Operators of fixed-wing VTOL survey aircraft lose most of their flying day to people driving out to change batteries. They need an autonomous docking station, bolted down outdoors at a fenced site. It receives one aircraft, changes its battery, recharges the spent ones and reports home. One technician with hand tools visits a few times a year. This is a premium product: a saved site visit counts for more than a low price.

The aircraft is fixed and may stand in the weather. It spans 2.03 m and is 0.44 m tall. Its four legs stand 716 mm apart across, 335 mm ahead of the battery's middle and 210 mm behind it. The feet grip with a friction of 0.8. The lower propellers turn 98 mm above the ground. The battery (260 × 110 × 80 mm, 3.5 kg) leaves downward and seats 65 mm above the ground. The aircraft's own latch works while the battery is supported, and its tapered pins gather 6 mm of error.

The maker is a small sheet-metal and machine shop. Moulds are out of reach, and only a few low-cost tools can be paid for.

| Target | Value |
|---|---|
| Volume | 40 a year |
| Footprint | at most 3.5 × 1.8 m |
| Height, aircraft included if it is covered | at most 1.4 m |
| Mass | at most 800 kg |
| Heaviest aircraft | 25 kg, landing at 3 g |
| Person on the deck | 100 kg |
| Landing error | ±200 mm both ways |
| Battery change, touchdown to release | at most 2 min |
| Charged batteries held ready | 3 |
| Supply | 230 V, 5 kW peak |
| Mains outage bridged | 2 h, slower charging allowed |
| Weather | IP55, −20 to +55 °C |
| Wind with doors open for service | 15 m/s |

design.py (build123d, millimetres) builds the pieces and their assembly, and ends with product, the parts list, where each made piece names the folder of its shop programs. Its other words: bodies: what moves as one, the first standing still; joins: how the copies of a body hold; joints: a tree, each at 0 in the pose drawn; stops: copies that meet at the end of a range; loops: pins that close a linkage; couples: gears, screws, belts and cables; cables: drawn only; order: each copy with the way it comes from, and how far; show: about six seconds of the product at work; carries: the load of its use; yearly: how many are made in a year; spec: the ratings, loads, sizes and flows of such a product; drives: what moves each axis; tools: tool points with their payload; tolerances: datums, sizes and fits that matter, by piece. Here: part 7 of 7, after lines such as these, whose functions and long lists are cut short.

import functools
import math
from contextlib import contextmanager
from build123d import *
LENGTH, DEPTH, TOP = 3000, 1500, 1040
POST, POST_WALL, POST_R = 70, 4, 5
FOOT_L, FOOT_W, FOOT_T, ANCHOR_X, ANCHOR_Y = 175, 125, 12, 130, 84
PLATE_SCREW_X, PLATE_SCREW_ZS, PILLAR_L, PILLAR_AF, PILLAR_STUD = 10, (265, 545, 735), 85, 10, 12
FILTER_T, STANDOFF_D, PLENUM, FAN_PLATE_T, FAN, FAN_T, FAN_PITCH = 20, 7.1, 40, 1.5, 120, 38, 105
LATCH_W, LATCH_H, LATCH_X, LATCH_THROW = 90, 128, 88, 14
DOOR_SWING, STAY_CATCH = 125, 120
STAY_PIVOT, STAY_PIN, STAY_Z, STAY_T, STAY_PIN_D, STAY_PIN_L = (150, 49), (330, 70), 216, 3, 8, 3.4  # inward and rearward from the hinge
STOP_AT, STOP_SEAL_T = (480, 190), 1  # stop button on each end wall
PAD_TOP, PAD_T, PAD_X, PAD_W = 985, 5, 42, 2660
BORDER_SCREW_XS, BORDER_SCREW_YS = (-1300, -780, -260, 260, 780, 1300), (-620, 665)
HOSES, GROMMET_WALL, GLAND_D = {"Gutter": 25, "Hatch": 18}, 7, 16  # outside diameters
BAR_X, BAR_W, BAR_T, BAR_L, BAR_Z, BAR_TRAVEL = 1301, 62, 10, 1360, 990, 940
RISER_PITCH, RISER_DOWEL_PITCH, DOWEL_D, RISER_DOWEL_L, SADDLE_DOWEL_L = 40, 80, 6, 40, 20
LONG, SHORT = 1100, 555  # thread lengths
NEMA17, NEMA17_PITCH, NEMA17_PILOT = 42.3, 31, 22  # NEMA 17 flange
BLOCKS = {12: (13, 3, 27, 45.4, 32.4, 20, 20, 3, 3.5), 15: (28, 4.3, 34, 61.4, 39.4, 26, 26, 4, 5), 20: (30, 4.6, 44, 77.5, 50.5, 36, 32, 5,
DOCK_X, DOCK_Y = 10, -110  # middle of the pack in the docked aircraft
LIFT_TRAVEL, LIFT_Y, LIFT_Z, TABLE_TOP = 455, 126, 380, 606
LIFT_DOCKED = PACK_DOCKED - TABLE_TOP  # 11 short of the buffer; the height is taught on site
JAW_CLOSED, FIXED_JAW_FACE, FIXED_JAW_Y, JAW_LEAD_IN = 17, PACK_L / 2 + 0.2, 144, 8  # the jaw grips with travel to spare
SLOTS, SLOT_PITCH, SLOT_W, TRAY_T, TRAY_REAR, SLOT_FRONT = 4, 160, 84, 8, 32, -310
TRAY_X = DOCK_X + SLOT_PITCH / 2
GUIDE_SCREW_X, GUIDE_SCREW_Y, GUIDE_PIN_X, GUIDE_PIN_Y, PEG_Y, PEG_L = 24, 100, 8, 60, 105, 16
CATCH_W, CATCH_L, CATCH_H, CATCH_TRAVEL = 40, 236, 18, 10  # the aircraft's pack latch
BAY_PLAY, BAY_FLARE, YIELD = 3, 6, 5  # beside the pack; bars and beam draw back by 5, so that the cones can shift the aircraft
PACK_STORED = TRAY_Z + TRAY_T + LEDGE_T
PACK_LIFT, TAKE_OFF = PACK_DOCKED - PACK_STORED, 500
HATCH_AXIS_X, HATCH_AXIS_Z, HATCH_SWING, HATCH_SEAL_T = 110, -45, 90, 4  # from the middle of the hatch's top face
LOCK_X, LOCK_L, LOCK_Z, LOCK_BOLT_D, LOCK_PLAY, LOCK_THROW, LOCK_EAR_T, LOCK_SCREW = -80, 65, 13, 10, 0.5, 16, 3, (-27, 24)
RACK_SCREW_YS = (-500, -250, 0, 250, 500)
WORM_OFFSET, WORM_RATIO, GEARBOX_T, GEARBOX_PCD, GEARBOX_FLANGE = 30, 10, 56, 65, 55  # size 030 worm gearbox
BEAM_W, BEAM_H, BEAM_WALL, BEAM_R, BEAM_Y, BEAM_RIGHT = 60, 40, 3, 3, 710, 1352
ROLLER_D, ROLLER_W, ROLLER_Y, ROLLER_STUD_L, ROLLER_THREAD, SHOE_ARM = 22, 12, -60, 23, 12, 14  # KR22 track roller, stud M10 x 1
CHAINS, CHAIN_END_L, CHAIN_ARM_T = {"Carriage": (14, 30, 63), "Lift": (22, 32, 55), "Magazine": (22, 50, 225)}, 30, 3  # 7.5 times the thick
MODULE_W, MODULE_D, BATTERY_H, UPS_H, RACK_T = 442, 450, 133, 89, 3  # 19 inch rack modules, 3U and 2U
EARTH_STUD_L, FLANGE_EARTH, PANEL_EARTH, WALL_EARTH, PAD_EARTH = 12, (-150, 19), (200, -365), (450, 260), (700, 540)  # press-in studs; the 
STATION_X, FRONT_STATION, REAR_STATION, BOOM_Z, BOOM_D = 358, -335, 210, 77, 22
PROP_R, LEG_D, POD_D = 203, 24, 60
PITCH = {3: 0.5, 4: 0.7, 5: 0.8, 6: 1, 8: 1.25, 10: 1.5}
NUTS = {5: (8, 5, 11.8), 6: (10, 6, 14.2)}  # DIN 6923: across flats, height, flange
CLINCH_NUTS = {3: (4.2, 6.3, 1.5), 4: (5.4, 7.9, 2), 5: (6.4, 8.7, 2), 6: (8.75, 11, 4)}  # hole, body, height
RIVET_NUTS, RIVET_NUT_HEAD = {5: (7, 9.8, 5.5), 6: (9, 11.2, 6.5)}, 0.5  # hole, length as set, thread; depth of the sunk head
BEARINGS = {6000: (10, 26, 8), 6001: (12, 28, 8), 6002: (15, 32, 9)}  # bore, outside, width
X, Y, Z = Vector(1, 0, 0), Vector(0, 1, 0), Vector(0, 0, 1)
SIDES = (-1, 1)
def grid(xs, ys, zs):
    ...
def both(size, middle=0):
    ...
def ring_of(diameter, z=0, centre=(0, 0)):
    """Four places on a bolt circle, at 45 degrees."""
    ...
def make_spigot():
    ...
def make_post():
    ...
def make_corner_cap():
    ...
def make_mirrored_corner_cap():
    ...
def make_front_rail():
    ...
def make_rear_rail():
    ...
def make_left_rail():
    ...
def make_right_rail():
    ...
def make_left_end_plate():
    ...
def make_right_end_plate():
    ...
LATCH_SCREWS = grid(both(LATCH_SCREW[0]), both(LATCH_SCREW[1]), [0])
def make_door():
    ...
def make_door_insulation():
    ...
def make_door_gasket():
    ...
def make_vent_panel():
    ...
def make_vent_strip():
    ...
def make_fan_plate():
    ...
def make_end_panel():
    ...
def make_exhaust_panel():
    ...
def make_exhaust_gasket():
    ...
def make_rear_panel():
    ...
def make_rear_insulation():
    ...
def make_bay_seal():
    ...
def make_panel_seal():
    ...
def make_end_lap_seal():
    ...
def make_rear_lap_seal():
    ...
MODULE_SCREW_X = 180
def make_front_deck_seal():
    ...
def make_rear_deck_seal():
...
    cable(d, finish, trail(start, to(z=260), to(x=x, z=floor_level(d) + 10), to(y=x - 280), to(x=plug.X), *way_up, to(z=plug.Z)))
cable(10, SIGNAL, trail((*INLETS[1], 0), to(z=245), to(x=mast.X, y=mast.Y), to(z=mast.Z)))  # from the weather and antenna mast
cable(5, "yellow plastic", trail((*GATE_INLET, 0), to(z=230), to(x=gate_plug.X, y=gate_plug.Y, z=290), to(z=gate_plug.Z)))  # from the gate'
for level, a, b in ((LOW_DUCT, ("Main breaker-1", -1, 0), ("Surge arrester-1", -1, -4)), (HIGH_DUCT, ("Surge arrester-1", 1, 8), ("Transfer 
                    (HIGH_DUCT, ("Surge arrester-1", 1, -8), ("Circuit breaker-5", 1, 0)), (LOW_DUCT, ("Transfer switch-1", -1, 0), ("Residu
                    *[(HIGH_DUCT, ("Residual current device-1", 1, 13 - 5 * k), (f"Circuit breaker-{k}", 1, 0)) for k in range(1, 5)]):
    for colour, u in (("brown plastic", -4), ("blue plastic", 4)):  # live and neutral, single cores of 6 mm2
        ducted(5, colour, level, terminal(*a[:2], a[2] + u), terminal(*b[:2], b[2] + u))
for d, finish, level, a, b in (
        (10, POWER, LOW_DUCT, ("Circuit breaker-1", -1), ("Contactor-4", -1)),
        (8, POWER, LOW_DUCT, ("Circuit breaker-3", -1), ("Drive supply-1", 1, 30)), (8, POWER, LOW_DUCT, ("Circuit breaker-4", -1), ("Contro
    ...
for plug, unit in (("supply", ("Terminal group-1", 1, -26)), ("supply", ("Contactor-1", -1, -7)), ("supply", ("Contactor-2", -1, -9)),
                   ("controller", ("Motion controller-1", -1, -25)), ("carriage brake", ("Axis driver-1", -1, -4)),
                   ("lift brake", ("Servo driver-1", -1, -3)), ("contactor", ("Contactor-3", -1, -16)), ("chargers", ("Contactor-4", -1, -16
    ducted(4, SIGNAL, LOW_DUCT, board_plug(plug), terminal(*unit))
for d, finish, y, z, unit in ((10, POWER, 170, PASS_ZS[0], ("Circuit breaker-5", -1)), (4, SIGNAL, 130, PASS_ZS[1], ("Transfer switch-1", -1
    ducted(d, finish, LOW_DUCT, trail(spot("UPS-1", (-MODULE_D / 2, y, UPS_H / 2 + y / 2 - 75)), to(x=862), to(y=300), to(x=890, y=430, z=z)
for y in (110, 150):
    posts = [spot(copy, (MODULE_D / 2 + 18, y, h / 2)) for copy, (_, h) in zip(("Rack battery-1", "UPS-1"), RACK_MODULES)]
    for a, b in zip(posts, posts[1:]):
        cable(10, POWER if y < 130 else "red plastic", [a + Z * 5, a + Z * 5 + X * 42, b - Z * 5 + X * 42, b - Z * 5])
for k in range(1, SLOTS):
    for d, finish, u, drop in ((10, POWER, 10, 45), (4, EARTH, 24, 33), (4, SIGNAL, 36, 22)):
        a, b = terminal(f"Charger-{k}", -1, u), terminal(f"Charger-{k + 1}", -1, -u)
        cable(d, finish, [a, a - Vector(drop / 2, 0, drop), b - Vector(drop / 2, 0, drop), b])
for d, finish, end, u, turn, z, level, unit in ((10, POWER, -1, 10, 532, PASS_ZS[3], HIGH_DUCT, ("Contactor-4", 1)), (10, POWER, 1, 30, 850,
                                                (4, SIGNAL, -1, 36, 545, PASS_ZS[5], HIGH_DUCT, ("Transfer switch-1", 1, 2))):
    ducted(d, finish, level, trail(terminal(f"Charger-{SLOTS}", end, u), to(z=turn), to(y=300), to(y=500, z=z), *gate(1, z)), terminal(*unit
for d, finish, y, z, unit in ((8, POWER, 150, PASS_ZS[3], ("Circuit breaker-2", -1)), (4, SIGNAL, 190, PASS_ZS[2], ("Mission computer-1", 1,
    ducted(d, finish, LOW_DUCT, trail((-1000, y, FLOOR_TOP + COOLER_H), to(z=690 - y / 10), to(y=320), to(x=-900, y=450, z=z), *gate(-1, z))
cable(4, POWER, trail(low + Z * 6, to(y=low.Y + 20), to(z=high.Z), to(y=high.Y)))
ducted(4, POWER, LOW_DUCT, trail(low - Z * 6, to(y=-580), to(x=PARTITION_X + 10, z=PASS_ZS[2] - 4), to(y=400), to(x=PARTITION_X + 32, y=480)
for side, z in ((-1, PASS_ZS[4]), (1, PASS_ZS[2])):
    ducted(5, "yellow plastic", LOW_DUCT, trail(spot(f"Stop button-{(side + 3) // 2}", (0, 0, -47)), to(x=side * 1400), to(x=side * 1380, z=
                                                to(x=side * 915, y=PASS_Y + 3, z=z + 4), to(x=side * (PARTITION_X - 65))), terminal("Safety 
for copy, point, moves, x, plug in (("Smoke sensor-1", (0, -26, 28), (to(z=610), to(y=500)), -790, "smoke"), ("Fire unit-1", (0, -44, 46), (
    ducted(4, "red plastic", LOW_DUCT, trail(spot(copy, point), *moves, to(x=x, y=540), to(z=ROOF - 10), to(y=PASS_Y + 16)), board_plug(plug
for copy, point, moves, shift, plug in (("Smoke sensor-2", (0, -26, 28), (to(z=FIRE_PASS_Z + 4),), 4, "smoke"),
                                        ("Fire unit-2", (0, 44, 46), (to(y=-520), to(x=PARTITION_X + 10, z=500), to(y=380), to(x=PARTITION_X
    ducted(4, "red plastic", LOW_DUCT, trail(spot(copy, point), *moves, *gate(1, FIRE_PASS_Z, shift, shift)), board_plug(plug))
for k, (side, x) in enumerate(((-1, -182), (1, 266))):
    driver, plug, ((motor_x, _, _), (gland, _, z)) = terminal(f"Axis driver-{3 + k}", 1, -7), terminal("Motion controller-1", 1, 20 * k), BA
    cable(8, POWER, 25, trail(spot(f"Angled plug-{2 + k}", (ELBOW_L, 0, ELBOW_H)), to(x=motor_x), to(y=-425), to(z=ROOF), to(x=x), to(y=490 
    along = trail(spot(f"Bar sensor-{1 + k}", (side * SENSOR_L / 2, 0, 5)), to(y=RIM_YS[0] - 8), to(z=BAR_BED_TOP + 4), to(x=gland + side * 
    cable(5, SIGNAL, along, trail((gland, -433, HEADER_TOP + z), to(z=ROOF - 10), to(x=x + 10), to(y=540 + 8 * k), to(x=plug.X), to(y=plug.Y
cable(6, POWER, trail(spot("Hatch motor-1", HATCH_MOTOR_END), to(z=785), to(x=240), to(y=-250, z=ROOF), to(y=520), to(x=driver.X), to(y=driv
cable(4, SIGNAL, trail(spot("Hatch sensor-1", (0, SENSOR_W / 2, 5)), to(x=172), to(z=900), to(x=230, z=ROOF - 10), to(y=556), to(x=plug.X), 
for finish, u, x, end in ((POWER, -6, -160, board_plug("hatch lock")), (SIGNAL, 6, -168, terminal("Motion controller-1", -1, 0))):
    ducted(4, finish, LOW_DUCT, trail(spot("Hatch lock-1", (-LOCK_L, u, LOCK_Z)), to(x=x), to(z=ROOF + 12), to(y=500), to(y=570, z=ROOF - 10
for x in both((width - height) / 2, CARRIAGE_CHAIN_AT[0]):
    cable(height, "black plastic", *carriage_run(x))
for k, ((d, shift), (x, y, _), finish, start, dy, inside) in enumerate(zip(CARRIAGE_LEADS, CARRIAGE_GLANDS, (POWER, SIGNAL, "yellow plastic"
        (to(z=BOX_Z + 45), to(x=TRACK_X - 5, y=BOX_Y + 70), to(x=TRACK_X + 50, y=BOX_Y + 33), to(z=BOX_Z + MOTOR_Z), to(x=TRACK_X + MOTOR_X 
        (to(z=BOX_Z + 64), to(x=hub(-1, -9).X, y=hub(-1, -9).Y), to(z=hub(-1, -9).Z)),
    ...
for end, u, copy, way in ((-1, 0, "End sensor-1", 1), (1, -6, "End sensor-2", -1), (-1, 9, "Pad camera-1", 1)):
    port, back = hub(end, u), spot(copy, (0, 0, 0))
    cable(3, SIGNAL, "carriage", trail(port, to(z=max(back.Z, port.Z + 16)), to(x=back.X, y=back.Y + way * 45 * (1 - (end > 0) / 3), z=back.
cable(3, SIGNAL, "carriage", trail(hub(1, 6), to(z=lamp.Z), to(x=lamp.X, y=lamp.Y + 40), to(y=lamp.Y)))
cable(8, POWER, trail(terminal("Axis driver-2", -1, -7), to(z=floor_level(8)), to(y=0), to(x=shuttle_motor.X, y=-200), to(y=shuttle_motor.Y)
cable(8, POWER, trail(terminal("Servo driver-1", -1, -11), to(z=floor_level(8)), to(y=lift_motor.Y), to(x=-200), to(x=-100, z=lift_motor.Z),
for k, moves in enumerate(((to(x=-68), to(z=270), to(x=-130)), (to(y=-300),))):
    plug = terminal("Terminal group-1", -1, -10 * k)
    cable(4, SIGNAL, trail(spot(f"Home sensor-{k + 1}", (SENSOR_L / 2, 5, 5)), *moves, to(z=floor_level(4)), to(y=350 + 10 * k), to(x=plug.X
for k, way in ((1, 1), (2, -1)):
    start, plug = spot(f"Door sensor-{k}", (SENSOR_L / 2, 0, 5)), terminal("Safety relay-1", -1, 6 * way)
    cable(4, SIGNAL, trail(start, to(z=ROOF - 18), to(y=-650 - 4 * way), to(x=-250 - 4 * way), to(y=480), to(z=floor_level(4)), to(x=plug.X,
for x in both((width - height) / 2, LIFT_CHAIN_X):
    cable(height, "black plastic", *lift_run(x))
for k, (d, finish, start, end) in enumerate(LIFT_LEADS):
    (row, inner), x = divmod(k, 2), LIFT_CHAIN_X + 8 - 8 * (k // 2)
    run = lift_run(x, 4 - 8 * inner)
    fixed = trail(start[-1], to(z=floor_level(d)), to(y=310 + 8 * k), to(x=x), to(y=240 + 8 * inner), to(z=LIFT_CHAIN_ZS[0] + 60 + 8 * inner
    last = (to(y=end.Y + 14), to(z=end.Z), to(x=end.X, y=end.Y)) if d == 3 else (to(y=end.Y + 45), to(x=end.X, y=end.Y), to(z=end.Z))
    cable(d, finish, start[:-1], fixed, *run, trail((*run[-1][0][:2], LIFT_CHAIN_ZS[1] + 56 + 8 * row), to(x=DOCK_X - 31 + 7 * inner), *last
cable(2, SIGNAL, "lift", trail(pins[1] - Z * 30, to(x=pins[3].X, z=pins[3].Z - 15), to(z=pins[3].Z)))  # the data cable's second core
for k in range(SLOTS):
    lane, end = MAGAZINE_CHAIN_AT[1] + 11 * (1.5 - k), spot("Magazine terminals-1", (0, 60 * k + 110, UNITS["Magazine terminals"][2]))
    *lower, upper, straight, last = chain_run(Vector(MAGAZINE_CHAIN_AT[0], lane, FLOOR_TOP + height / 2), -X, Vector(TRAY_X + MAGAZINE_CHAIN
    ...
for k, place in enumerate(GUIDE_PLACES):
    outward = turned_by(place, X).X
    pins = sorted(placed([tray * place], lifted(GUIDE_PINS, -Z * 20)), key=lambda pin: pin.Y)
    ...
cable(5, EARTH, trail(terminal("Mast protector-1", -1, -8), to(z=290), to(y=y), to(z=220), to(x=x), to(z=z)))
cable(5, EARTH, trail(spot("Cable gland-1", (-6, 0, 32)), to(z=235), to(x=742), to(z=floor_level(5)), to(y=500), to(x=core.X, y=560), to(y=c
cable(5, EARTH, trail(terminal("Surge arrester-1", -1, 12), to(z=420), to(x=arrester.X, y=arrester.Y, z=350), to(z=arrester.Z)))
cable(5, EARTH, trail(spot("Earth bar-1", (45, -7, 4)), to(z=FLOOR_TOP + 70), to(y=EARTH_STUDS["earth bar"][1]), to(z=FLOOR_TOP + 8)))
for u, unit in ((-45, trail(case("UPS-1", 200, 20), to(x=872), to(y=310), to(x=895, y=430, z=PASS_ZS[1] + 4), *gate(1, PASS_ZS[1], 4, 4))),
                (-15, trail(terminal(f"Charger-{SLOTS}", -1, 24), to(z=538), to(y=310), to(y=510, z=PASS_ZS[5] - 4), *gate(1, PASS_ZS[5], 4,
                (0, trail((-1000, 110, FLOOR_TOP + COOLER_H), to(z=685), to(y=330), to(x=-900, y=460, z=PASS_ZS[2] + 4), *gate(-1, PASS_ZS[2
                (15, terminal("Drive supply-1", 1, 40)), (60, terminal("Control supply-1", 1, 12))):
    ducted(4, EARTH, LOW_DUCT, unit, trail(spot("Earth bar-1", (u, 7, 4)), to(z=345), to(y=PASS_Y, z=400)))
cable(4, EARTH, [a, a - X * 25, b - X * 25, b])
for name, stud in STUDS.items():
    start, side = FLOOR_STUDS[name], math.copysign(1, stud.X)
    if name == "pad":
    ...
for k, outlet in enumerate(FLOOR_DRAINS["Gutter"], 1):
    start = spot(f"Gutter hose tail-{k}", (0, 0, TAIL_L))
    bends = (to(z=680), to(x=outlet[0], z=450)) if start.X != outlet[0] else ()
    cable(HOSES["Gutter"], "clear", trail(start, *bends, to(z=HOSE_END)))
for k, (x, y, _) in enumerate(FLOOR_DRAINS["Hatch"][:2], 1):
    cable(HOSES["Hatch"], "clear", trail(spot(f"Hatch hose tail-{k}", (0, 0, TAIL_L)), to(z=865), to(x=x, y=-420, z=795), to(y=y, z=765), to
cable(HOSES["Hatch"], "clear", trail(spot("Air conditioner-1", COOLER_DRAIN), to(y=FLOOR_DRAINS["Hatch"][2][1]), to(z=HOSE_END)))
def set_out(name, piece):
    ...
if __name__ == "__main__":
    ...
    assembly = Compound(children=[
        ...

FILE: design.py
        *set_out("Roller", make_sleeve(ROLLER_D, 12.1, ROLLER_W)),  # Roller
        *set_out("Roller nut", make_ring_nut(10, 16, 5)),  # Roller nut
        *set_out("Spigot", make_spigot()),  # Spigot
        *set_out("Post", make_post()),  # Post
        *set_out("Corner cap", make_corner_cap()),  # Corner cap
        *set_out("Mirrored corner cap", make_mirrored_corner_cap()),  # Mirrored corner cap
        *set_out("Front rail", make_front_rail()),  # Front rail
        *set_out("Front deck seal", make_front_deck_seal()),  # Front deck seal
        *set_out("Rear rail", make_rear_rail()),  # Rear rail
        *set_out("Rear deck seal", make_rear_deck_seal()),  # Rear deck seal
        *set_out("Left rail", make_left_rail()),  # Left rail
        *set_out("Right rail", make_right_rail()),  # Right rail
        *set_out("Channel", make_channel()),  # Channel
        *set_out("Left end plate", make_left_end_plate()),  # Left end plate
        *set_out("Right end plate", make_right_end_plate()),  # Right end plate
        *set_out("End stop", make_end_stop()),  # End stop
        *set_out("Channel stop", make_channel_stop()),  # Channel stop
        *set_out("Door gasket", make_door_gasket()),  # Door gasket
        *set_out("Stay bracket", make_stay_bracket()),  # Stay bracket
        *set_out("Stay arm", make_stay_arm()),  # Stay arm
        *set_out("Stay anchor", make_stay_anchor()),  # Stay anchor
        *set_out("Door", make_door()),  # Door
        *set_out("Latch", make_latch_body()),  # Latch
        *set_out("Latch slide", make_latch_slide()),  # Latch slide
        *set_out("Door insulation", make_door_insulation()),  # Door insulation
        *set_out("Latch bolt", make_latch_bolt()),  # Latch bolt
        *set_out("Vent panel", make_vent_panel()),  # Vent panel
        *set_out("Grille standoff", make_sleeve(STANDOFF_D, 5, FILTER_T)),  # Grille standoff
        *set_out("Plenum spacer", make_hex_spacer()),  # Plenum spacer
        *set_out("Fan plate", make_fan_plate()),  # Fan plate
        *set_out("Fan", make_fan()),  # Fan
        *set_out("Vent strip", make_vent_strip()),  # Vent strip
        *set_out("Panel seal", make_panel_seal()),  # Panel seal
        *set_out("Hinge door leaf", make_door_leaf()),  # Hinge door leaf
        *set_out("Hinge frame leaf", make_frame_leaf()),  # Hinge frame leaf
        *set_out("Bay seal", make_bay_seal()),  # Bay seal
        *set_out("Exhaust panel", make_exhaust_panel()),  # Exhaust panel
        *set_out("Clinch nut M5", make_clinch_nut(5)),  # Clinch nut M5
        *set_out("Exhaust gasket", make_exhaust_gasket()),  # Exhaust gasket
        *set_out("End panel", make_end_panel()),  # End panel
        *set_out("End lap seal", make_end_lap_seal()),  # End lap seal
        *set_out("Stop button seal", make_sleeve(30, 22, STOP_SEAL_T)),  # Stop button seal
        *set_out("Stop button", make_stop_body()),  # Stop button
        *set_out("Stop button head", make_stop_head()),  # Stop button head
        *set_out("Stop button nut", make_ring_nut(22, 27, 6)),  # Stop button nut
        *set_out("Rear panel", make_rear_panel()),  # Rear panel
        *set_out("Rear insulation", make_rear_insulation()),  # Rear insulation
        *set_out("Rear lap seal", make_rear_lap_seal()),  # Rear lap seal
        *set_out("Airframe", make_airframe()),  # Airframe
        *set_out("Nose cone", make_nose_cone()),  # Nose cone
        *set_out("Canopy", make_canopy()),  # Canopy
        *set_out("Tail", make_tail()),  # Tail
        *set_out("Skid frame", make_skid_frame()),  # Skid frame
        *set_out("Antenna", make_antenna()),  # Antenna
        *set_out("Left strut", make_left_strut()),  # Left strut
        *set_out("Right strut", make_right_strut()),  # Right strut
        *set_out("Left tail boom", make_left_tail_boom()),  # Left tail boom
        *set_out("Right tail boom", make_right_tail_boom()),  # Right tail boom
        *set_out("Front motor station", make_front_motor_station()),  # Front motor station
        *set_out("Rear motor station", make_rear_motor_station()),  # Rear motor station
        *set_out("Lower boom", make_lower_boom()),  # Lower boom
        *set_out("Upper boom", make_upper_boom()),  # Upper boom
        *set_out("Propeller", make_propeller()),  # Propeller
        *set_out("Pack latch", make_pack_latch()),  # Pack latch
        *set_out("Pack latch hooks", make_pack_latch_hooks()),  # Pack latch hooks
        *set_out("Black button screw M5x8", make_screw("Button", 5, 8)),  # Black button screw M5x8
        *set_out("Black cap screw M4x12", make_screw("Cap", 4, 12)),  # Black cap screw M4x12
        *set_out("Black cap screw M5x16", make_screw("Cap", 5, 16)),  # Black cap screw M5x16
        *set_out("Button screw M3x10", make_screw("Button", 3, 10)),  # Button screw M3x10
        *set_out("Button screw M3x6", make_screw("Button", 3, 6)),  # Button screw M3x6
        *set_out("Button screw M3x8", make_screw("Button", 3, 8)),  # Button screw M3x8
        *set_out("Button screw M4x10", make_screw("Button", 4, 10)),  # Button screw M4x10
        *set_out("Button screw M4x12", make_screw("Button", 4, 12)),  # Button screw M4x12
        *set_out("Button screw M4x16", make_screw("Button", 4, 16)),  # Button screw M4x16
        *set_out("Button screw M4x20", make_screw("Button", 4, 20)),  # Button screw M4x20
        *set_out("Button screw M4x6", make_screw("Button", 4, 6)),  # Button screw M4x6
        *set_out("Button screw M4x8", make_screw("Button", 4, 8)),  # Button screw M4x8
        *set_out("Button screw M5x10", make_screw("Button", 5, 10)),  # Button screw M5x10
        *set_out("Button screw M5x12", make_screw("Button", 5, 12)),  # Button screw M5x12
        *set_out("Button screw M5x16", make_screw("Button", 5, 16)),  # Button screw M5x16
        *set_out("Button screw M5x35", make_screw("Button", 5, 35)),  # Button screw M5x35
        *set_out("Button screw M5x8", make_screw("Button", 5, 8)),  # Button screw M5x8
        *set_out("Button screw M6x10", make_screw("Button", 6, 10)),  # Button screw M6x10
        *set_out("Button screw M6x12", make_screw("Button", 6, 12)),  # Button screw M6x12
        *set_out("Button screw M6x16", make_screw("Button", 6, 16)),  # Button screw M6x16
        *set_out("Cap screw M3x10", make_screw("Cap", 3, 10)),  # Cap screw M3x10
        *set_out("Cap screw M3x12", make_screw("Cap", 3, 12)),  # Cap screw M3x12
        *set_out("Cap screw M3x16", make_screw("Cap", 3, 16)),  # Cap screw M3x16
        *set_out("Cap screw M3x8", make_screw("Cap", 3, 8)),  # Cap screw M3x8
        *set_out("Cap screw M4x12", make_screw("Cap", 4, 12)),  # Cap screw M4x12
        *set_out("Cap screw M4x16", make_screw("Cap", 4, 16)),  # Cap screw M4x16
        *set_out("Cap screw M4x20", make_screw("Cap", 4, 20)),  # Cap screw M4x20
        *set_out("Cap screw M4x22", make_screw("Cap", 4, 22)),  # Cap screw M4x22
        *set_out("Cap screw M4x40", make_screw("Cap", 4, 40)),  # Cap screw M4x40
        *set_out("Cap screw M5x10", make_screw("Cap", 5, 10)),  # Cap screw M5x10
        *set_out("Cap screw M5x12", make_screw("Cap", 5, 12)),  # Cap screw M5x12
        *set_out("Cap screw M5x16", make_screw("Cap", 5, 16)),  # Cap screw M5x16
        *set_out("Cap screw M5x20", make_screw("Cap", 5, 20)),  # Cap screw M5x20
        *set_out("Cap screw M5x25", make_screw("Cap", 5, 25)),  # Cap screw M5x25
        *set_out("Cap screw M5x40", make_screw("Cap", 5, 40)),  # Cap screw M5x40
        *set_out("Cap screw M6x10", make_screw("Cap", 6, 10)),  # Cap screw M6x10
        *set_out("Cap screw M6x12", make_screw("Cap", 6, 12)),  # Cap screw M6x12
        *set_out("Cap screw M6x16", make_screw("Cap", 6, 16)),  # Cap screw M6x16
        *set_out("Cap screw M6x20", make_screw("Cap", 6, 20)),  # Cap screw M6x20
        *set_out("Cap screw M6x25", make_screw("Cap", 6, 25)),  # Cap screw M6x25
        *set_out("Cap screw M6x30", make_screw("Cap", 6, 30)),  # Cap screw M6x30
        *set_out("Cap screw M6x40", make_screw("Cap", 6, 40)),  # Cap screw M6x40
        *set_out("Cap screw M6x60", make_screw("Cap", 6, 60)),  # Cap screw M6x60
        *set_out("Cap screw M6x80", make_screw("Cap", 6, 80)),  # Cap screw M6x80
        *set_out("Cap screw M8x80", make_screw("Cap", 8, 80)),  # Cap screw M8x80
        *set_out("Sunk screw M3x8", make_screw("Sunk", 3, 8)),  # Sunk screw M3x8
        *set_out("Sunk screw M4x12", make_screw("Sunk", 4, 12)),  # Sunk screw M4x12
        *set_out("Sunk screw M5x16", make_screw("Sunk", 5, 16)),  # Sunk screw M5x16
        *set_out("Sunk screw M8x40", make_screw("Sunk", 8, 40)),  # Sunk screw M8x40
    ])


# ---------------------------------------------------------------- the product

GREY, LIGHT, DARK, BLACK, BLUE = "#77787c paint", "#9a9b9e paint", "#2f3033 paint", "#141415 paint", "#4f5963 paint"
STEEL, GALVANISED, STAINLESS = "mild steel S235", "galvanised steel DX51D", "stainless steel 304"
ALLOY, STRONG, EXTRUDED, FOLDING = "aluminium 6061-T6", "aluminium 7075-T6", "aluminium 6063-T6", "aluminium 5052-H32"
MADE = [  # material, finish, pieces
    (STEEL, DARK, ["Foot", "Leg", "Leg rib", "Front base rail", "Rear base rail", "End base rail", "Floor member", "Floor", "Upright", "Rail lug", "Door sill", "Door lintel", "Mullion",
                   "Mullion rib", "Front header", "Rear header", "Cross member", "Column", "Column foot", "Chain lug", "Stand", "Stand foot", "Stand head"]),
    (STEEL, GREY, ["Post"]),
    (STEEL, LIGHT, ["Beam", "Knee"]),
    (STEEL, "zinc steel", ["Spigot", "Retainer", "Hatch hanger"]),
    (FOLDING, GREY, ["Door", "Vent panel", "End panel", "Exhaust panel", "Rear panel"]),
    (FOLDING, BLACK, ["Grille"]),
    (GALVANISED, "zinc steel", ["Left partition", "Right partition", "Control plate", "Power plate", "Rack side"]),
    (STAINLESS, BLACK, ["Left gutter", "Right gutter", "Left bar gutter", "Right bar gutter", "Left rear gutter", "Right rear gutter", "Left gutter end", "Right gutter end", "Splash wall",
                        "Kerb", "Chain trough", "Chain runner"]),
    (STAINLESS, "stainless steel", ["Jaw hook", "Latch bolt", "Hatch keeper", "Sump lid", "Carriage chain arm", "Lift chain arm", "Magazine chain arm"]),
    ("stainless steel 420", "stainless steel", ["Hatch shaft", "Pinion shaft"]),  # bar bought quenched and tempered
    (EXTRUDED, LIGHT, ["Front rail", "Rear rail", "Left rail", "Right rail", "Channel"]),
    (EXTRUDED, "aluminium", ["Track", "Long bed", "Short bed"]),
    (FOLDING, LIGHT, ["Left end plate", "Right end plate"]),
    (FOLDING, GREY, ["Box hood", "Box side", "Roof strip", "Service plate"]),
    (FOLDING, "aluminium", ["Joist"]),
    (FOLDING, BLACK, ["Fan plate"]),
    (FOLDING, "#2b2c30 paint", ["Pad"]),
    (FOLDING, BLUE, ["Front border", "Rear border"]),
    (ALLOY, "#2b2c30 paint", ["Hatch", "Hatch frame"]),
    (ALLOY, BLUE, ["Bar"]),
    (ALLOY, DARK, ["Corner cap", "Mirrored corner cap"]),
    (ALLOY, BLACK, ["End stop", "Rear stop", "Shoe", "Bezel", "Riser"]),
    (STRONG, "aluminium", ["Tray"]),
    (ALLOY, GREY, ["Front wall", "Rear wall", "Cheek", "Guard", "Port lid", "Motor plug", "Channel stop"]),
    (ALLOY, "aluminium", ["Motor block", "End block", "Long saddle", "Short saddle", "Bar arm", "Hatch lug", "Lift foot", "Lift arm", "Lift table", "Fixed jaw", "Moving jaw", "Jaw bracket",
                          "Box base", "Gearbox stand", "Shaft spacer", "Hatch spacer"]),
    ("acetal (POM)", "black plastic", ["Pack guide", "Contact block", "Glide", "Strike"]),
    ("rubber EPDM", "black rubber", ["Vent strip", "End lap seal", "Rear lap seal", "Sump gasket"]),
    ("foam", "black foam", ["Door gasket", "Exhaust gasket", "Panel seal", "Gutter seal", "Long rim seal", "Short rim seal", "Front deck seal", "Rear deck seal", "Filter mat",
                            "Door insulation", "Rear insulation", "Floor insulation", "Joist insulation", "Left roof insulation", "Middle roof insulation",
                            "Right roof insulation", "Hatch insulation", "Left lining", "Right lining", "Bay seal"]),
    ("FR4", "green", ["Interlock board"]),
]


def female(d, points, way, depth, pitch=None):
    return [{"male": False, "d": d, "pitch": pitch or PITCH[d], "from": xyz(point), "to": xyz(Vector(point) + way * depth)} for point in points]


def male(d, z0, z1, pitch=None):
    return [{"male": True, "d": d, "pitch": pitch or PITCH[d], "from": [0, 0, z0], "to": [0, 0, z1]}]


def bought(what, material, finish, grams, threads=None, **words):
    return {"bought": what, "material": material, "finish": finish, "grams": grams, **({"threads": threads} if threads else {}), **words}


def block_threads(size):
    return female(BLOCKS[size][7], block_holes(size), -Z, BLOCKS[size][8])


def module_threads(height):
    return [t for side in SIDES for t in female(6, grid(both(MODULE_SCREW_X), [side * MODULE_W / 2], [height / 2]), Y * -side, 12)]


def motor_parts(name, what, grams, threads=None):
    return {name: bought(what, "laminated steel", "black paint", grams, threads), f"{name} shaft": bought(what, "steel", "ground steel", 35)}


def ball_screw_parts(name, lead, thread, steel="bearing steel"):
    what = f"ball screw and nut 16 x {lead}, thread {thread} long, {steel}, with wipers and grease nipples"
    return {f"{name} ball screw": bought(what, steel, "bright steel", round(1.45 * thread), male(12, -28, -16, 1)), f"{name} ball nut": bought(what, steel, "grey steel", 220)}


STANDARDS = {"Cap": "ISO4762", "Button": "ISO7380", "Sunk": "ISO10642"}
AIRCRAFT_NAME = "twin-boom VTOL aircraft, 2 m span, sold separately"
GEARBOX_NAME = f"worm gearbox size 030, {WORM_RATIO}:1, NEMA 23 input, hollow output 14"
JAW_MOTOR_NAME = "closed-loop lead screw stepper motor 17 x 40, Tr8 x 2, 150 long, 48 V 1.7 A, 1000-line encoder, IP65"
STAY_NAME = "slotted door stay 460 with its door bracket, stainless, self-latching wind restraint"
HARD_STAINLESS = "stainless steel 440C"
HATCH_MOTOR_NAME, STOP_NAME = "worm gear motor 24 V 40 W, 12 N m, 8 rpm, self-locking, with encoder", "emergency stop button 22 mm, 40 mm head, twist release, 2 NC, IP65"
LOCK_NAME = "solenoid bolt 24 V 12 W, 10 mm bolt, 16 stroke, sprung shut, bears 2 kN, with contacts for bolt out and keeper present"
HINGE_NAME, LATCH_NAME = "surface hinge 86 x 70, stainless, opens 180 degrees", "recessed slide latch 90 x 128, spring loaded, with key cylinder, IP65"
BOUGHT = {
    **{name: {"bought": f"{STANDARDS[kind]} M{d}x{length}", "finish": "blackened steel" if name.startswith("Black") else "stainless steel"} for name, (kind, d, length) in SCREWS.items()},
    **{f"Bearing {number} {ring} ring": {"bought": f"BEARING {number}"} for number in BEARINGS for ring in ("inner", "outer")},
    **{f"Clinch nut M{d}": {"bought": f"CLINCH M{d}"} for d in CLINCH_NUTS},
    **{f"Rivet nut M{d}": bought(f"rivet nut M{d}, small countersunk head, grip 1.5 to 4", "steel", "zinc steel", {5: 1.2, 6: 2.7}[d], female(d, [(0, 0, thread - length)], -Z, thread))
       for d, (_, length, thread) in RIVET_NUTS.items()},
    **{name: {"bought": f"ISO2338 {DOWEL_D}x{length}", "finish": "stainless steel"} for name, length in (("Riser dowel", RISER_DOWEL_L), ("Saddle dowel", SADDLE_DOWEL_L), ("Key peg", PEG_L))},
    "Spring pin": bought("slotted spring pin ISO 8752 4 x 24, heavy duty, 11.24 kN", "spring steel", "oiled spring steel", 1.411),
    "Standoff": {"bought": f"STANDOFF M3x{STANDOFF_H}"},
    "Grille standoff": {"bought": f"STANDOFF M5x{FILTER_T}"},
    "Plenum spacer": bought("hexagon spacer M5 x 40, male and female", "brass", "nickel", 18, male(5, -8, 0) + female(5, [(0, 0, PLENUM)], -Z, 10)),
    "Roller nut": {"bought": "ISO4035 M10x1", "finish": "stainless steel"},
    "Stainless weld stud M5x12": bought("weld stud M5 x 12, ISO 13918 PT, A2", STAINLESS, "stainless steel", 2, male(5, 1, 12)),
    **{f"Flange nut M{d}": bought(f"flange nut M{d}, DIN 6923", "stainless steel 304", "stainless steel", d - 3, female(d, [(0, 0, 0)], Z, NUTS[d][1])) for d in NUTS},
    "Earth stud": {"bought": f"STUD M5x{EARTH_STUD_L}"},
    "Aluminium weld stud M6x12": bought("weld stud M6 x 12, ISO 13918 PT, AlMg3", FOLDING, "aluminium", 1, male(6, 1, 12)),
    "Stay stud": {"bought": f"STUD M5x{EARTH_STUD_L}"},
    "Spacer sleeve": bought("spacer sleeve 18 x 5.5 x 20", "PA6", "black plastic", 5),
    "Pillar": bought("hexagon standoff M5 x 85, 10 across flats, male at both ends", "steel", "zinc steel", 61, male(5, -PILLAR_STUD, 0) + male(5, PILLAR_L, PILLAR_L + PILLAR_STUD)),
    "Shaft washer": bought("shaft end washer 20 x 4.5 x 3", "stainless steel 304", "stainless steel", 7),
    "Key 4x4": bought("parallel key 4 x 4 x 14, DIN 6885", "steel C45", "bright steel", 2),
    "Key 5x5": bought("parallel key 5 x 5 x 30, DIN 6885", "steel C45", "bright steel", 6),
    "Bush": bought("flanged bush 12 x 14 x 6", "sintered bronze", "bronze", 3),
    "Grommet": bought("membrane grommet for a 25 mm hole, IP67", "rubber EPDM", "black rubber", 4),
    "Hose grommet": bought("grommet for a 32 mm hole and a 25 mm hose", "rubber EPDM", "black rubber", 4),
    "Drain plug": bought("snap-in drain plug for a 12 mm hole, with insect mesh", "rubber EPDM", "black rubber", 1),
    "Gutter hose tail": bought("weld-on hose tail for 19 mm hose", STAINLESS, "stainless steel", 26),
    "Hatch hose tail": bought("weld-on hose tail for 12 mm hose", ALLOY, "aluminium", 5),
    "Small gland": bought("gland M16 x 1.5, nickel-plated brass, with sealing ring, for one cable of 4.5 to 10 mm, IP68", "brass", "nickel", 30, male(GLAND_D, -8, 0, 1.5)),
    "Small gland nut": bought("locknut M16 x 1.5", "brass", "nickel", 5, female(GLAND_D, [(0, 0, 0)], Z, 4, 1.5)),
    "Hatch gasket": bought("hollow silicone seal 5 x 4, made up to a frame 131 x 357, 0.05 N/mm at 30 per cent", "silicone", "black rubber", 12),
    "Box clip": bought("flat clip 24 x 7 x 2, for an M3 screw", STAINLESS, "stainless steel", 2),
    "Roof plug": bought("snap-in blanking plug for a 12 mm hole, IP67", "rubber EPDM", "black rubber", 1),
    "Box vent": bought("louvred membrane vent 14 x 40, IP66", "PA6", "black plastic", 3),
    **{f"{kind} chain end": bought(f"end bracket of an energy chain {width} x {height}, bend radius {radius}", STAINLESS, "stainless steel", width)
       for kind, (height, width, radius) in CHAINS.items()},
    **{name: bought(STAY_NAME, STAINLESS, "stainless steel", grams) for name, grams in (("Stay bracket", 80), ("Stay arm", 170))},
    "Stay anchor": bought("frame bracket for a slotted stay, pin 8, tapped M4", STAINLESS, "stainless steel", 45, female(4, [(0, 0, STAY_PIN_L)], -Z, 7)),
    "Cable bush": bought("sealing bush for a 28 mm hole and three cables", "rubber EPDM", "black rubber", 7),
    "Lead bush": bought("sealing bush for a 12 mm hole and one cable", "rubber EPDM", "black rubber", 1),
    "Sensing edge": bought("pressure-sensitive safety edge 14 x 20, 2690 long, on a self-adhesive carrier, 24 V, 8.2 kOhm, IP67", "rubber EPDM", "black rubber", 650),
    "Shim": bought("laminated shim 26 x 6.6 x 2, peels in steps of 0.05", STAINLESS, "stainless steel", 8),
    "Cone peg": bought("locating pin with a cone head 12 x 13, shank 6 p6 x 10, hardened", HARD_STAINLESS, "ground steel", 9),
    "Thick washer": bought("thick washer M6, DIN 7349, 17 x 6.4 x 3", "steel", "zinc steel", 5),
    "Cable gland": bought("gland M32 x 1.5, nickel-plated brass, for cables of 10 to 17 mm, IP68", "brass", "nickel", 110, male(32, -10, 0, 1.5)),
    "Gland nut": bought("locknut M32 x 1.5", "brass", "nickel", 15, female(32, [(0, 0, 0)], Z, 6, 1.5)),
    "Buffer": bought("rubber buffer 15 x 15, stud M4 x 10", "steel and rubber", "black rubber", 6, male(4, -10, 0)),
    "Long guide rail": bought("profile rail 15, 1070 long", "bearing steel", "ground steel", 1550),
    "Short guide rail": bought("profile rail 15, 525 long", "bearing steel", "ground steel", 750),
    "Guide block": bought("profile rail carriage 15, class H, sealed, 11.4 kN", "bearing steel", "ground steel", 180, block_threads(15)),
    "Bar guide rail": bought("profile rail 15, 1070 long, stainless", HARD_STAINLESS, "ground steel", 1550),
    "Bar guide block": bought("profile rail carriage 15, class H, stainless, double sealed, self-lubricating, 11.4 kN", HARD_STAINLESS, "ground steel", 180, block_threads(15)),
    "Carriage guide rail": bought("profile rail 20, 1340 long, corrosion protected", "bearing steel", "blackened steel", 2960),
    "Carriage block": bought("profile rail carriage 20, sealed, 17.8 kN", "bearing steel", "blackened steel", 300, block_threads(20)),
    "Jaw rail": bought("profile rail miniature 12, 70 long", "bearing steel", "ground steel", 45),
    "Jaw block": bought("profile rail carriage miniature 12, long, 3.72 kN", "bearing steel", "ground steel", 54, block_threads(12)),
    **ball_screw_parts("Lift", 5, SHORT), **ball_screw_parts("Bar", 5, LONG, HARD_STAINLESS), **ball_screw_parts("Shuttle", 10, LONG),
    "Lock nut": bought("bearing lock nut M12 x 1", "steel", "blackened steel", 14, female(12, [(0, 0, 0)], Z, 8, 1)),
    "Coupling": bought("clamp coupling 25 x 30, bores 8 and 10, 5 N m", "aluminium", "red paint", 32),
    **motor_parts("Axis motor", "closed-loop stepper motor NEMA 23, 1.9 N m, 48 V 2.8 A, 1000-line encoder, IP65", 1150,
                  [{"male": True, "d": SOCKET_D, "pitch": 1, "from": [SOCKET_R - SOCKET_THREAD, 0, SOCKET_Z], "to": [SOCKET_R, 0, SOCKET_Z]}]),
    "Angled plug": bought("angled hybrid plug, keyed, for a cable of 8 mm, IP67", "PBT", "black plastic", 35, female(SOCKET_D, [(0, 0, 0)], -Z, SOCKET_THREAD, 1)),
    **motor_parts("Carriage motor", "closed-loop stepper motor NEMA 23, 1.9 N m, 48 V 2.8 A, 24 V brake, 1000-line encoder, IP65", 1400),
    **motor_parts("Lift servo", "servo motor 57 mm flange, 48 V 200 W, 0.64 N m, 24 V brake, absolute encoder", 1300),
    "Gearbox": bought(GEARBOX_NAME, "die-cast aluminium", "aluminium", 850, female(6, ring_of(GEARBOX_PCD, -GEARBOX_T / 2), Z, 14) + female(5, WORM_SCREWS, Y, 8)),
    "Worm": bought(GEARBOX_NAME, "steel", "ground steel", 120),
    "Worm wheel": bought(GEARBOX_NAME, "bronze", "bronze", 280),
    "Pinion": bought("spur gear module 1.5, 24 teeth, bore 12 with keyway", "stainless steel 304", "stainless steel", 140),
    "Rack": bought("gear rack module 1.5, 20 x 20 x 1100, tapped from the back", "stainless steel 304", "stainless steel", 3150, female(6, grid([0], RACK_SCREW_YS, [0]), -X, 11)),
    "Roller stud": bought("track roller KR22, sealed", "bearing steel", "ground steel", 26, male(10, -ROLLER_STUD_L, ROLLER_THREAD - ROLLER_STUD_L, 1)),
    "Roller": bought("track roller KR22, sealed", "bearing steel", "ground steel", 22),
    "Jaw motor": bought(JAW_MOTOR_NAME, "laminated steel", "black paint", 320, female(3, grid(both(NEMA17_PITCH / 2), both(NEMA17_PITCH / 2), [0]), -Z, 4.5)),
    "Jaw screw": bought(JAW_MOTOR_NAME, "stainless steel 304", "rolled steel", 70),
    "Jaw nut": bought(JAW_MOTOR_NAME, "brass", "brass", 16, female(3, ring_of(JAW_NUT_PCD), -Z, 5)),
    "Hatch motor": bought(HATCH_MOTOR_NAME, "die-cast zinc", "grey steel", 950, female(4, [(u, v, 0) for u, v in HATCH_MOTOR_SCREWS], Z, 8)),
    "Hatch motor hub": bought(HATCH_MOTOR_NAME, "steel", "bright steel", 55),
    "Hatch lock": bought(LOCK_NAME, "steel", "zinc steel", 300),
    "Hatch lock bolt": bought(LOCK_NAME, "stainless steel 304", "stainless steel", 30),
    "Contact pin": bought("spring contact pin 6 mm, knurled, 3 stroke, 20 A, gold plated", "brass", "gold", 4),
    **{name: bought(f"inductive sensor 30 x 18 x 10, 24 V, IP67, {kind}", "PBT", "black plastic", 15)
       for name, kind in (("Home sensor", "4 mm on steel"), ("End sensor", "8 mm on any metal"), ("Bar sensor", "4 mm on any metal"), ("Door sensor", "safety rated, 8 mm on any metal, at its end"),
                          ("Hatch sensor", "8 mm on any metal, at its end"), ("Jaw sensor", "4 mm on any metal, at its side"))},
    "Pack sensor": bought("photoelectric sensor 30 x 18 x 10, 24 V, IP67, range 30 mm", "PBT", "black plastic", 12),
    "Enabling switch": bought("hold-to-run enabling button with emergency stop, two channels each, 24 V, in a case", "PC", "yellow plastic", 280),
    "Status lamp": bought("pilot lamp 8 mm, 24 V 0.5 W", "brass", "nickel", 8, male(8, -16, 0)),
    "Pad camera": bought("miniature camera 26 x 30, 24 V 2 W, IP67", "aluminium", "aluminium", 30, female(3, grid([0], both(8), [0]), Z, 6)),
    "Hinge door leaf": bought(HINGE_NAME, "stainless steel 316", GREY, 85),
    "Hinge frame leaf": bought(HINGE_NAME, "stainless steel 316", GREY, 125),
    "Latch": bought(LATCH_NAME, "die-cast aluminium", BLACK, 420, female(4, LATCH_SCREWS, -Z, 4.8)),
    "Latch slide": bought(LATCH_NAME, "die-cast aluminium", "#222224 paint", 150, female(4, BOLT_SCREWS, -Z, 10)),
    "Fan": bought("axial fan 120 x 120 x 38, 24 V 12 W, 230 m3/h, IP55", "PBT", "black plastic", 305),
    "Stop button": bought(STOP_NAME, "PA6", "yellow plastic", 42, male(22, -14, 0, 1.5)),
    "Stop button head": bought(STOP_NAME, "PA6", "red plastic", 14),
    "Stop button seal": bought("sealing washer 30 x 22 x 1", "rubber EPDM", "black rubber", 1),
    "Stop button nut": bought("panel nut M22 x 1.5", "PA6", "grey plastic", 4, female(22, [(0, 0, 0)], Z, 6, 1.5)),
    "Axis driver": bought("closed-loop stepper driver 48 V, set from 1 to 5 A", "aluminium", "black paint", 290),
    "Servo driver": bought("servo driver 48 V 8 A, 24 A peak", "aluminium", "blue paint", 420),
    "Hatch driver": bought("DC motor driver 24 V 5 A", "aluminium", "black paint", 160),
    "Motion controller": bought("eight-axis motion controller 24 V 8 W", "aluminium", "grey paint", 700),

    "Mission computer": bought("fanless computer with LTE and satellite modem, 24 V 45 W", "aluminium", "black paint", 2200),
    "Mast protector": bought("surge protector for a mast's supply, data and antenna lines, 10 kA, IEC 61643-21, with earth terminal", "aluminium", "aluminium", 150),
    "Drive supply": bought("enclosed power supply 48 V 600 W, 12.5 A", "aluminium", "aluminium", 950),
    "Control supply": bought("enclosed power supply 24 V 350 W, 14.6 A", "aluminium", "aluminium", 760),
    "Control buffer": bought("DC UPS 24 V 20 A with its own lithium iron phosphate battery of 120 Wh, protection, thermistor and alarm contact", "aluminium", "grey paint", 1600),
    "Sensor hub": bought("sensor hub 24 V, 4 ports, IP67", "PBT", "black plastic", 70),
    "Magazine terminals": bought("enclosed terminal strip, 24 ways, 60 V 20 A", "PA6 V0", "grey plastic", 380),
    "Charger": bought("lithium charger 230 V to 50.4 V, 750 W, two isolated outputs, each with its pack data input, and RS-485", "aluminium", "aluminium", 2400),
    "Main isolator": bought("main isolator 230 V 40 A, four poles and an auxiliary contact, padlockable, with terminal shrouds", "PA6 V0", "red plastic", 340),
    "Main breaker": bought("circuit breaker 230 V 32 A, two poles", "PA6 V0", "light grey plastic", 220),
    "Surge arrester": bought("surge arrester type 2, 230 V", "PA6 V0", "light grey plastic", 220),
    "Residual current device": bought("selective residual current device 230 V 40 A, 300 mA, with automatic recloser", "PA6 V0", "light grey plastic", 340),
    "Transfer switch": bought("automatic transfer switch 230 V 40 A, with RS-485", "PA6 V0", "light grey plastic", 450),
    "Circuit breaker": bought("circuit breaker with residual current protection 230 V 16 A, 30 mA type A, live and neutral", "PA6 V0", "light grey plastic", 130),
    "Contactor": bought("contactor 25 A, four poles and a mirror contact, coil 24 V", "PA6 V0", "dark grey plastic", 420),
    "Safety relay": bought("configurable two-channel safety relay 24 V, with contactor feedback, 8.2 kOhm edge input and safe speed monitor", "PA6 V0", "yellow plastic", 260),
    "Service key switch": bought("key switch for DIN rail 24 V, two channels", "PA6 V0", "grey plastic", 70),
    "Terminal group": bought("fused terminal blocks 24 V, 12 ways", "PA6 V0", "grey plastic", 150),
    "Short DIN rail": bought("DIN rail 35 x 7.5, 200 long", "steel", "zinc steel", 70),
    "Long DIN rail": bought("DIN rail 35 x 7.5, 600 long", "steel", "zinc steel", 210),
    "Cable duct": bought("slotted cable duct 60 x 40, 720 long", "PVC", "grey plastic", 260),
    "Earth bar": bought("earth bar, 11 ways", "brass", "brass", 160),
    "Rack battery": bought("self-heating lithium iron phosphate rack battery 48 V 100 Ah, 3U, charges from -20 C, with protection, thermistors and thermal cut-out", "steel", "black paint", 42000, module_threads(BATTERY_H)),
    "UPS": bought("rack UPS inverter 230 V 3 kW, 48 V battery, 2U, with remote shutdown and RS-485", "steel", "dark grey paint", 14000, module_threads(UPS_H)),
    "Air conditioner": bought("ducted enclosure air conditioner 230 V 900 W, condenser fan 600 m3/h, with heater, thermostat and thermal cut-out", "steel", "light grey paint", 42000),
    "Fire unit": bought("aerosol fire suppression unit 500 g, 24 V trigger, and a thermal trigger of its own at 170 C", "steel", "red paint", 3600),
    "Smoke sensor": bought("smoke, humidity and temperature sensor 24 V", "ABS", "white plastic", 110),
    "Flight pack": bought("lithium flight pack 44.4 V 16 Ah, with protection and thermistor", "PC-ABS", "dark grey plastic", 3500, prop=True),
    "Pack latch": bought(AIRCRAFT_NAME, "PA6-GF30", "black plastic", 120, prop=True),
    "Pack latch hooks": bought(AIRCRAFT_NAME, STRONG, "aluminium", 40, prop=True),
    **{name: bought(AIRCRAFT_NAME, "glass-fibre composite", finish, grams, prop=True) for name, finish, grams in (
        ("Airframe", "#7d8794 paint", 3600), ("Nose cone", "#7d8794 paint", 250), ("Canopy", "#848e9b paint", 200), ("Tail", "#8a94a1 paint", 350),
        ("Skid frame", BLACK, 420), ("Left strut", BLACK, 30), ("Right strut", BLACK, 30), ("Left tail boom", BLACK, 50), ("Right tail boom", BLACK, 50),
        ("Front motor station", BLACK, 660), ("Rear motor station", BLACK, 760), ("Lower boom", BLACK, 110), ("Upper boom", BLACK, 50),
        ("Antenna", "#2a2b2e plastic", 30), ("Propeller", "#26272a plastic", 40))},
}

# bars and beam close on the aircraft's legs
BARS_CLOSED = [BAR_X - BAR_W / 2 - STATION_X - LEG_D / 2 + side * (PAD_X - DOCK_X) for side in SIDES]
BEAM_CLOSED = BEAM_Y - BEAM_W / 2 - DOCK_Y - REAR_STATION - POD_D / 2

product = {
    "name": "Autonomous drone docking station",
    "yearly": 40,
    "pieces": {**{name: {"folder": name.lower().replace(" ", "_"), "material": material, "finish": finish} for material, finish, names in MADE for name in names}, **BOUGHT},
    "bodies": BODIES,
    "joins": JOINS,
    "joints": JOINTS,
    "stops": STOPS,
    "loops": LOOPS,
    "couples": COUPLES,
    "drives": DRIVES,
    "tools": [{"on": "Lift table-1", "at": [DOCK_X, DOCK_Y, TABLE_TOP], "payload_kg": 5}, {"on": "Tray-1", "at": [TRAY_X, DOCK_Y, PACK_STORED], "payload_kg": 14}],
    "tolerances": {"together": [["Long saddle", "Bar arm"], ["Bar arm", "Riser"], ["Riser", "Bar"]],
                   **{name: {"features": [{"at": [x, y, z], "position": band} for x in BORDER_SCREW_XS for y in ys]}
                      for name, ys, z, band in (("Pad", BORDER_SCREW_YS, PAD_T / 2, 0.55), ("Front border", [0], 0.5, 0.5), ("Rear border", [0], 0.5, 0.5))}},
    "cables": CABLES,
    "order": STEPS[0],
    "carries": [{"on": ["Pad-1"], "newtons": 1750}, {"on": ["Hatch-1"], "newtons": 1000}],  # a 25 kg aircraft at 3 g, and a technician; the hatch bears him only shut and locked
    "show": [
        {"move": {"left latch": LATCH_THROW, "right latch": LATCH_THROW}, "seconds": 0.2},
        {"move": {"left door": STAY_CATCH, "right door": STAY_CATCH}, "seconds": 0.7},
        {"move": {"left bar": BARS_CLOSED[0], "right bar": BARS_CLOSED[1]}, "seconds": 0.9},
        {"move": {"carriage": BEAM_CLOSED, "shuttle": -3 * SLOT_PITCH, "hatch lock": LOCK_THROW}, "seconds": 0.8},  # the packs stand clear while the flap drips
        {"move": {"hatch": HATCH_SWING}, "seconds": 0.4},
        {"move": {"shuttle": 0}, "seconds": 0.5},
        {"move": {"lift": PACK_STORED - TABLE_TOP}, "seconds": 0.3},
        {"move": {"gripper": JAW_CLOSED}, "seconds": 0.2},
        {"move": {"lift": LIFT_DOCKED, "pack": PACK_LIFT, "left bar": BARS_CLOSED[0] - YIELD, "right bar": BARS_CLOSED[1] - YIELD, "carriage": BEAM_CLOSED - YIELD}, "seconds": 0.9},
        {"move": {"pack latch": CATCH_TRAVEL}, "seconds": 0.2},
        {"move": {"gripper": 0}, "seconds": 0.2},
        {"move": {"lift": 0, "carriage": 0, "left bar": 0, "right bar": 0}, "seconds": 0.8},
        {"move": {"hatch": 0, "aircraft": TAKE_OFF, "pack": PACK_LIFT + TAKE_OFF}, "seconds": 0.8},
        {"move": {"hatch lock": 0}, "seconds": 0.1},
    ],
    "spec": {"size": [LENGTH + FOOT_L - POST, None, None], "grams": 800000, "volts": 230, "watts": 5000, "ip": 55,
             "hot": {"Rack battery-1": 45}},  # its heating mat, at the thermostat's limit
}
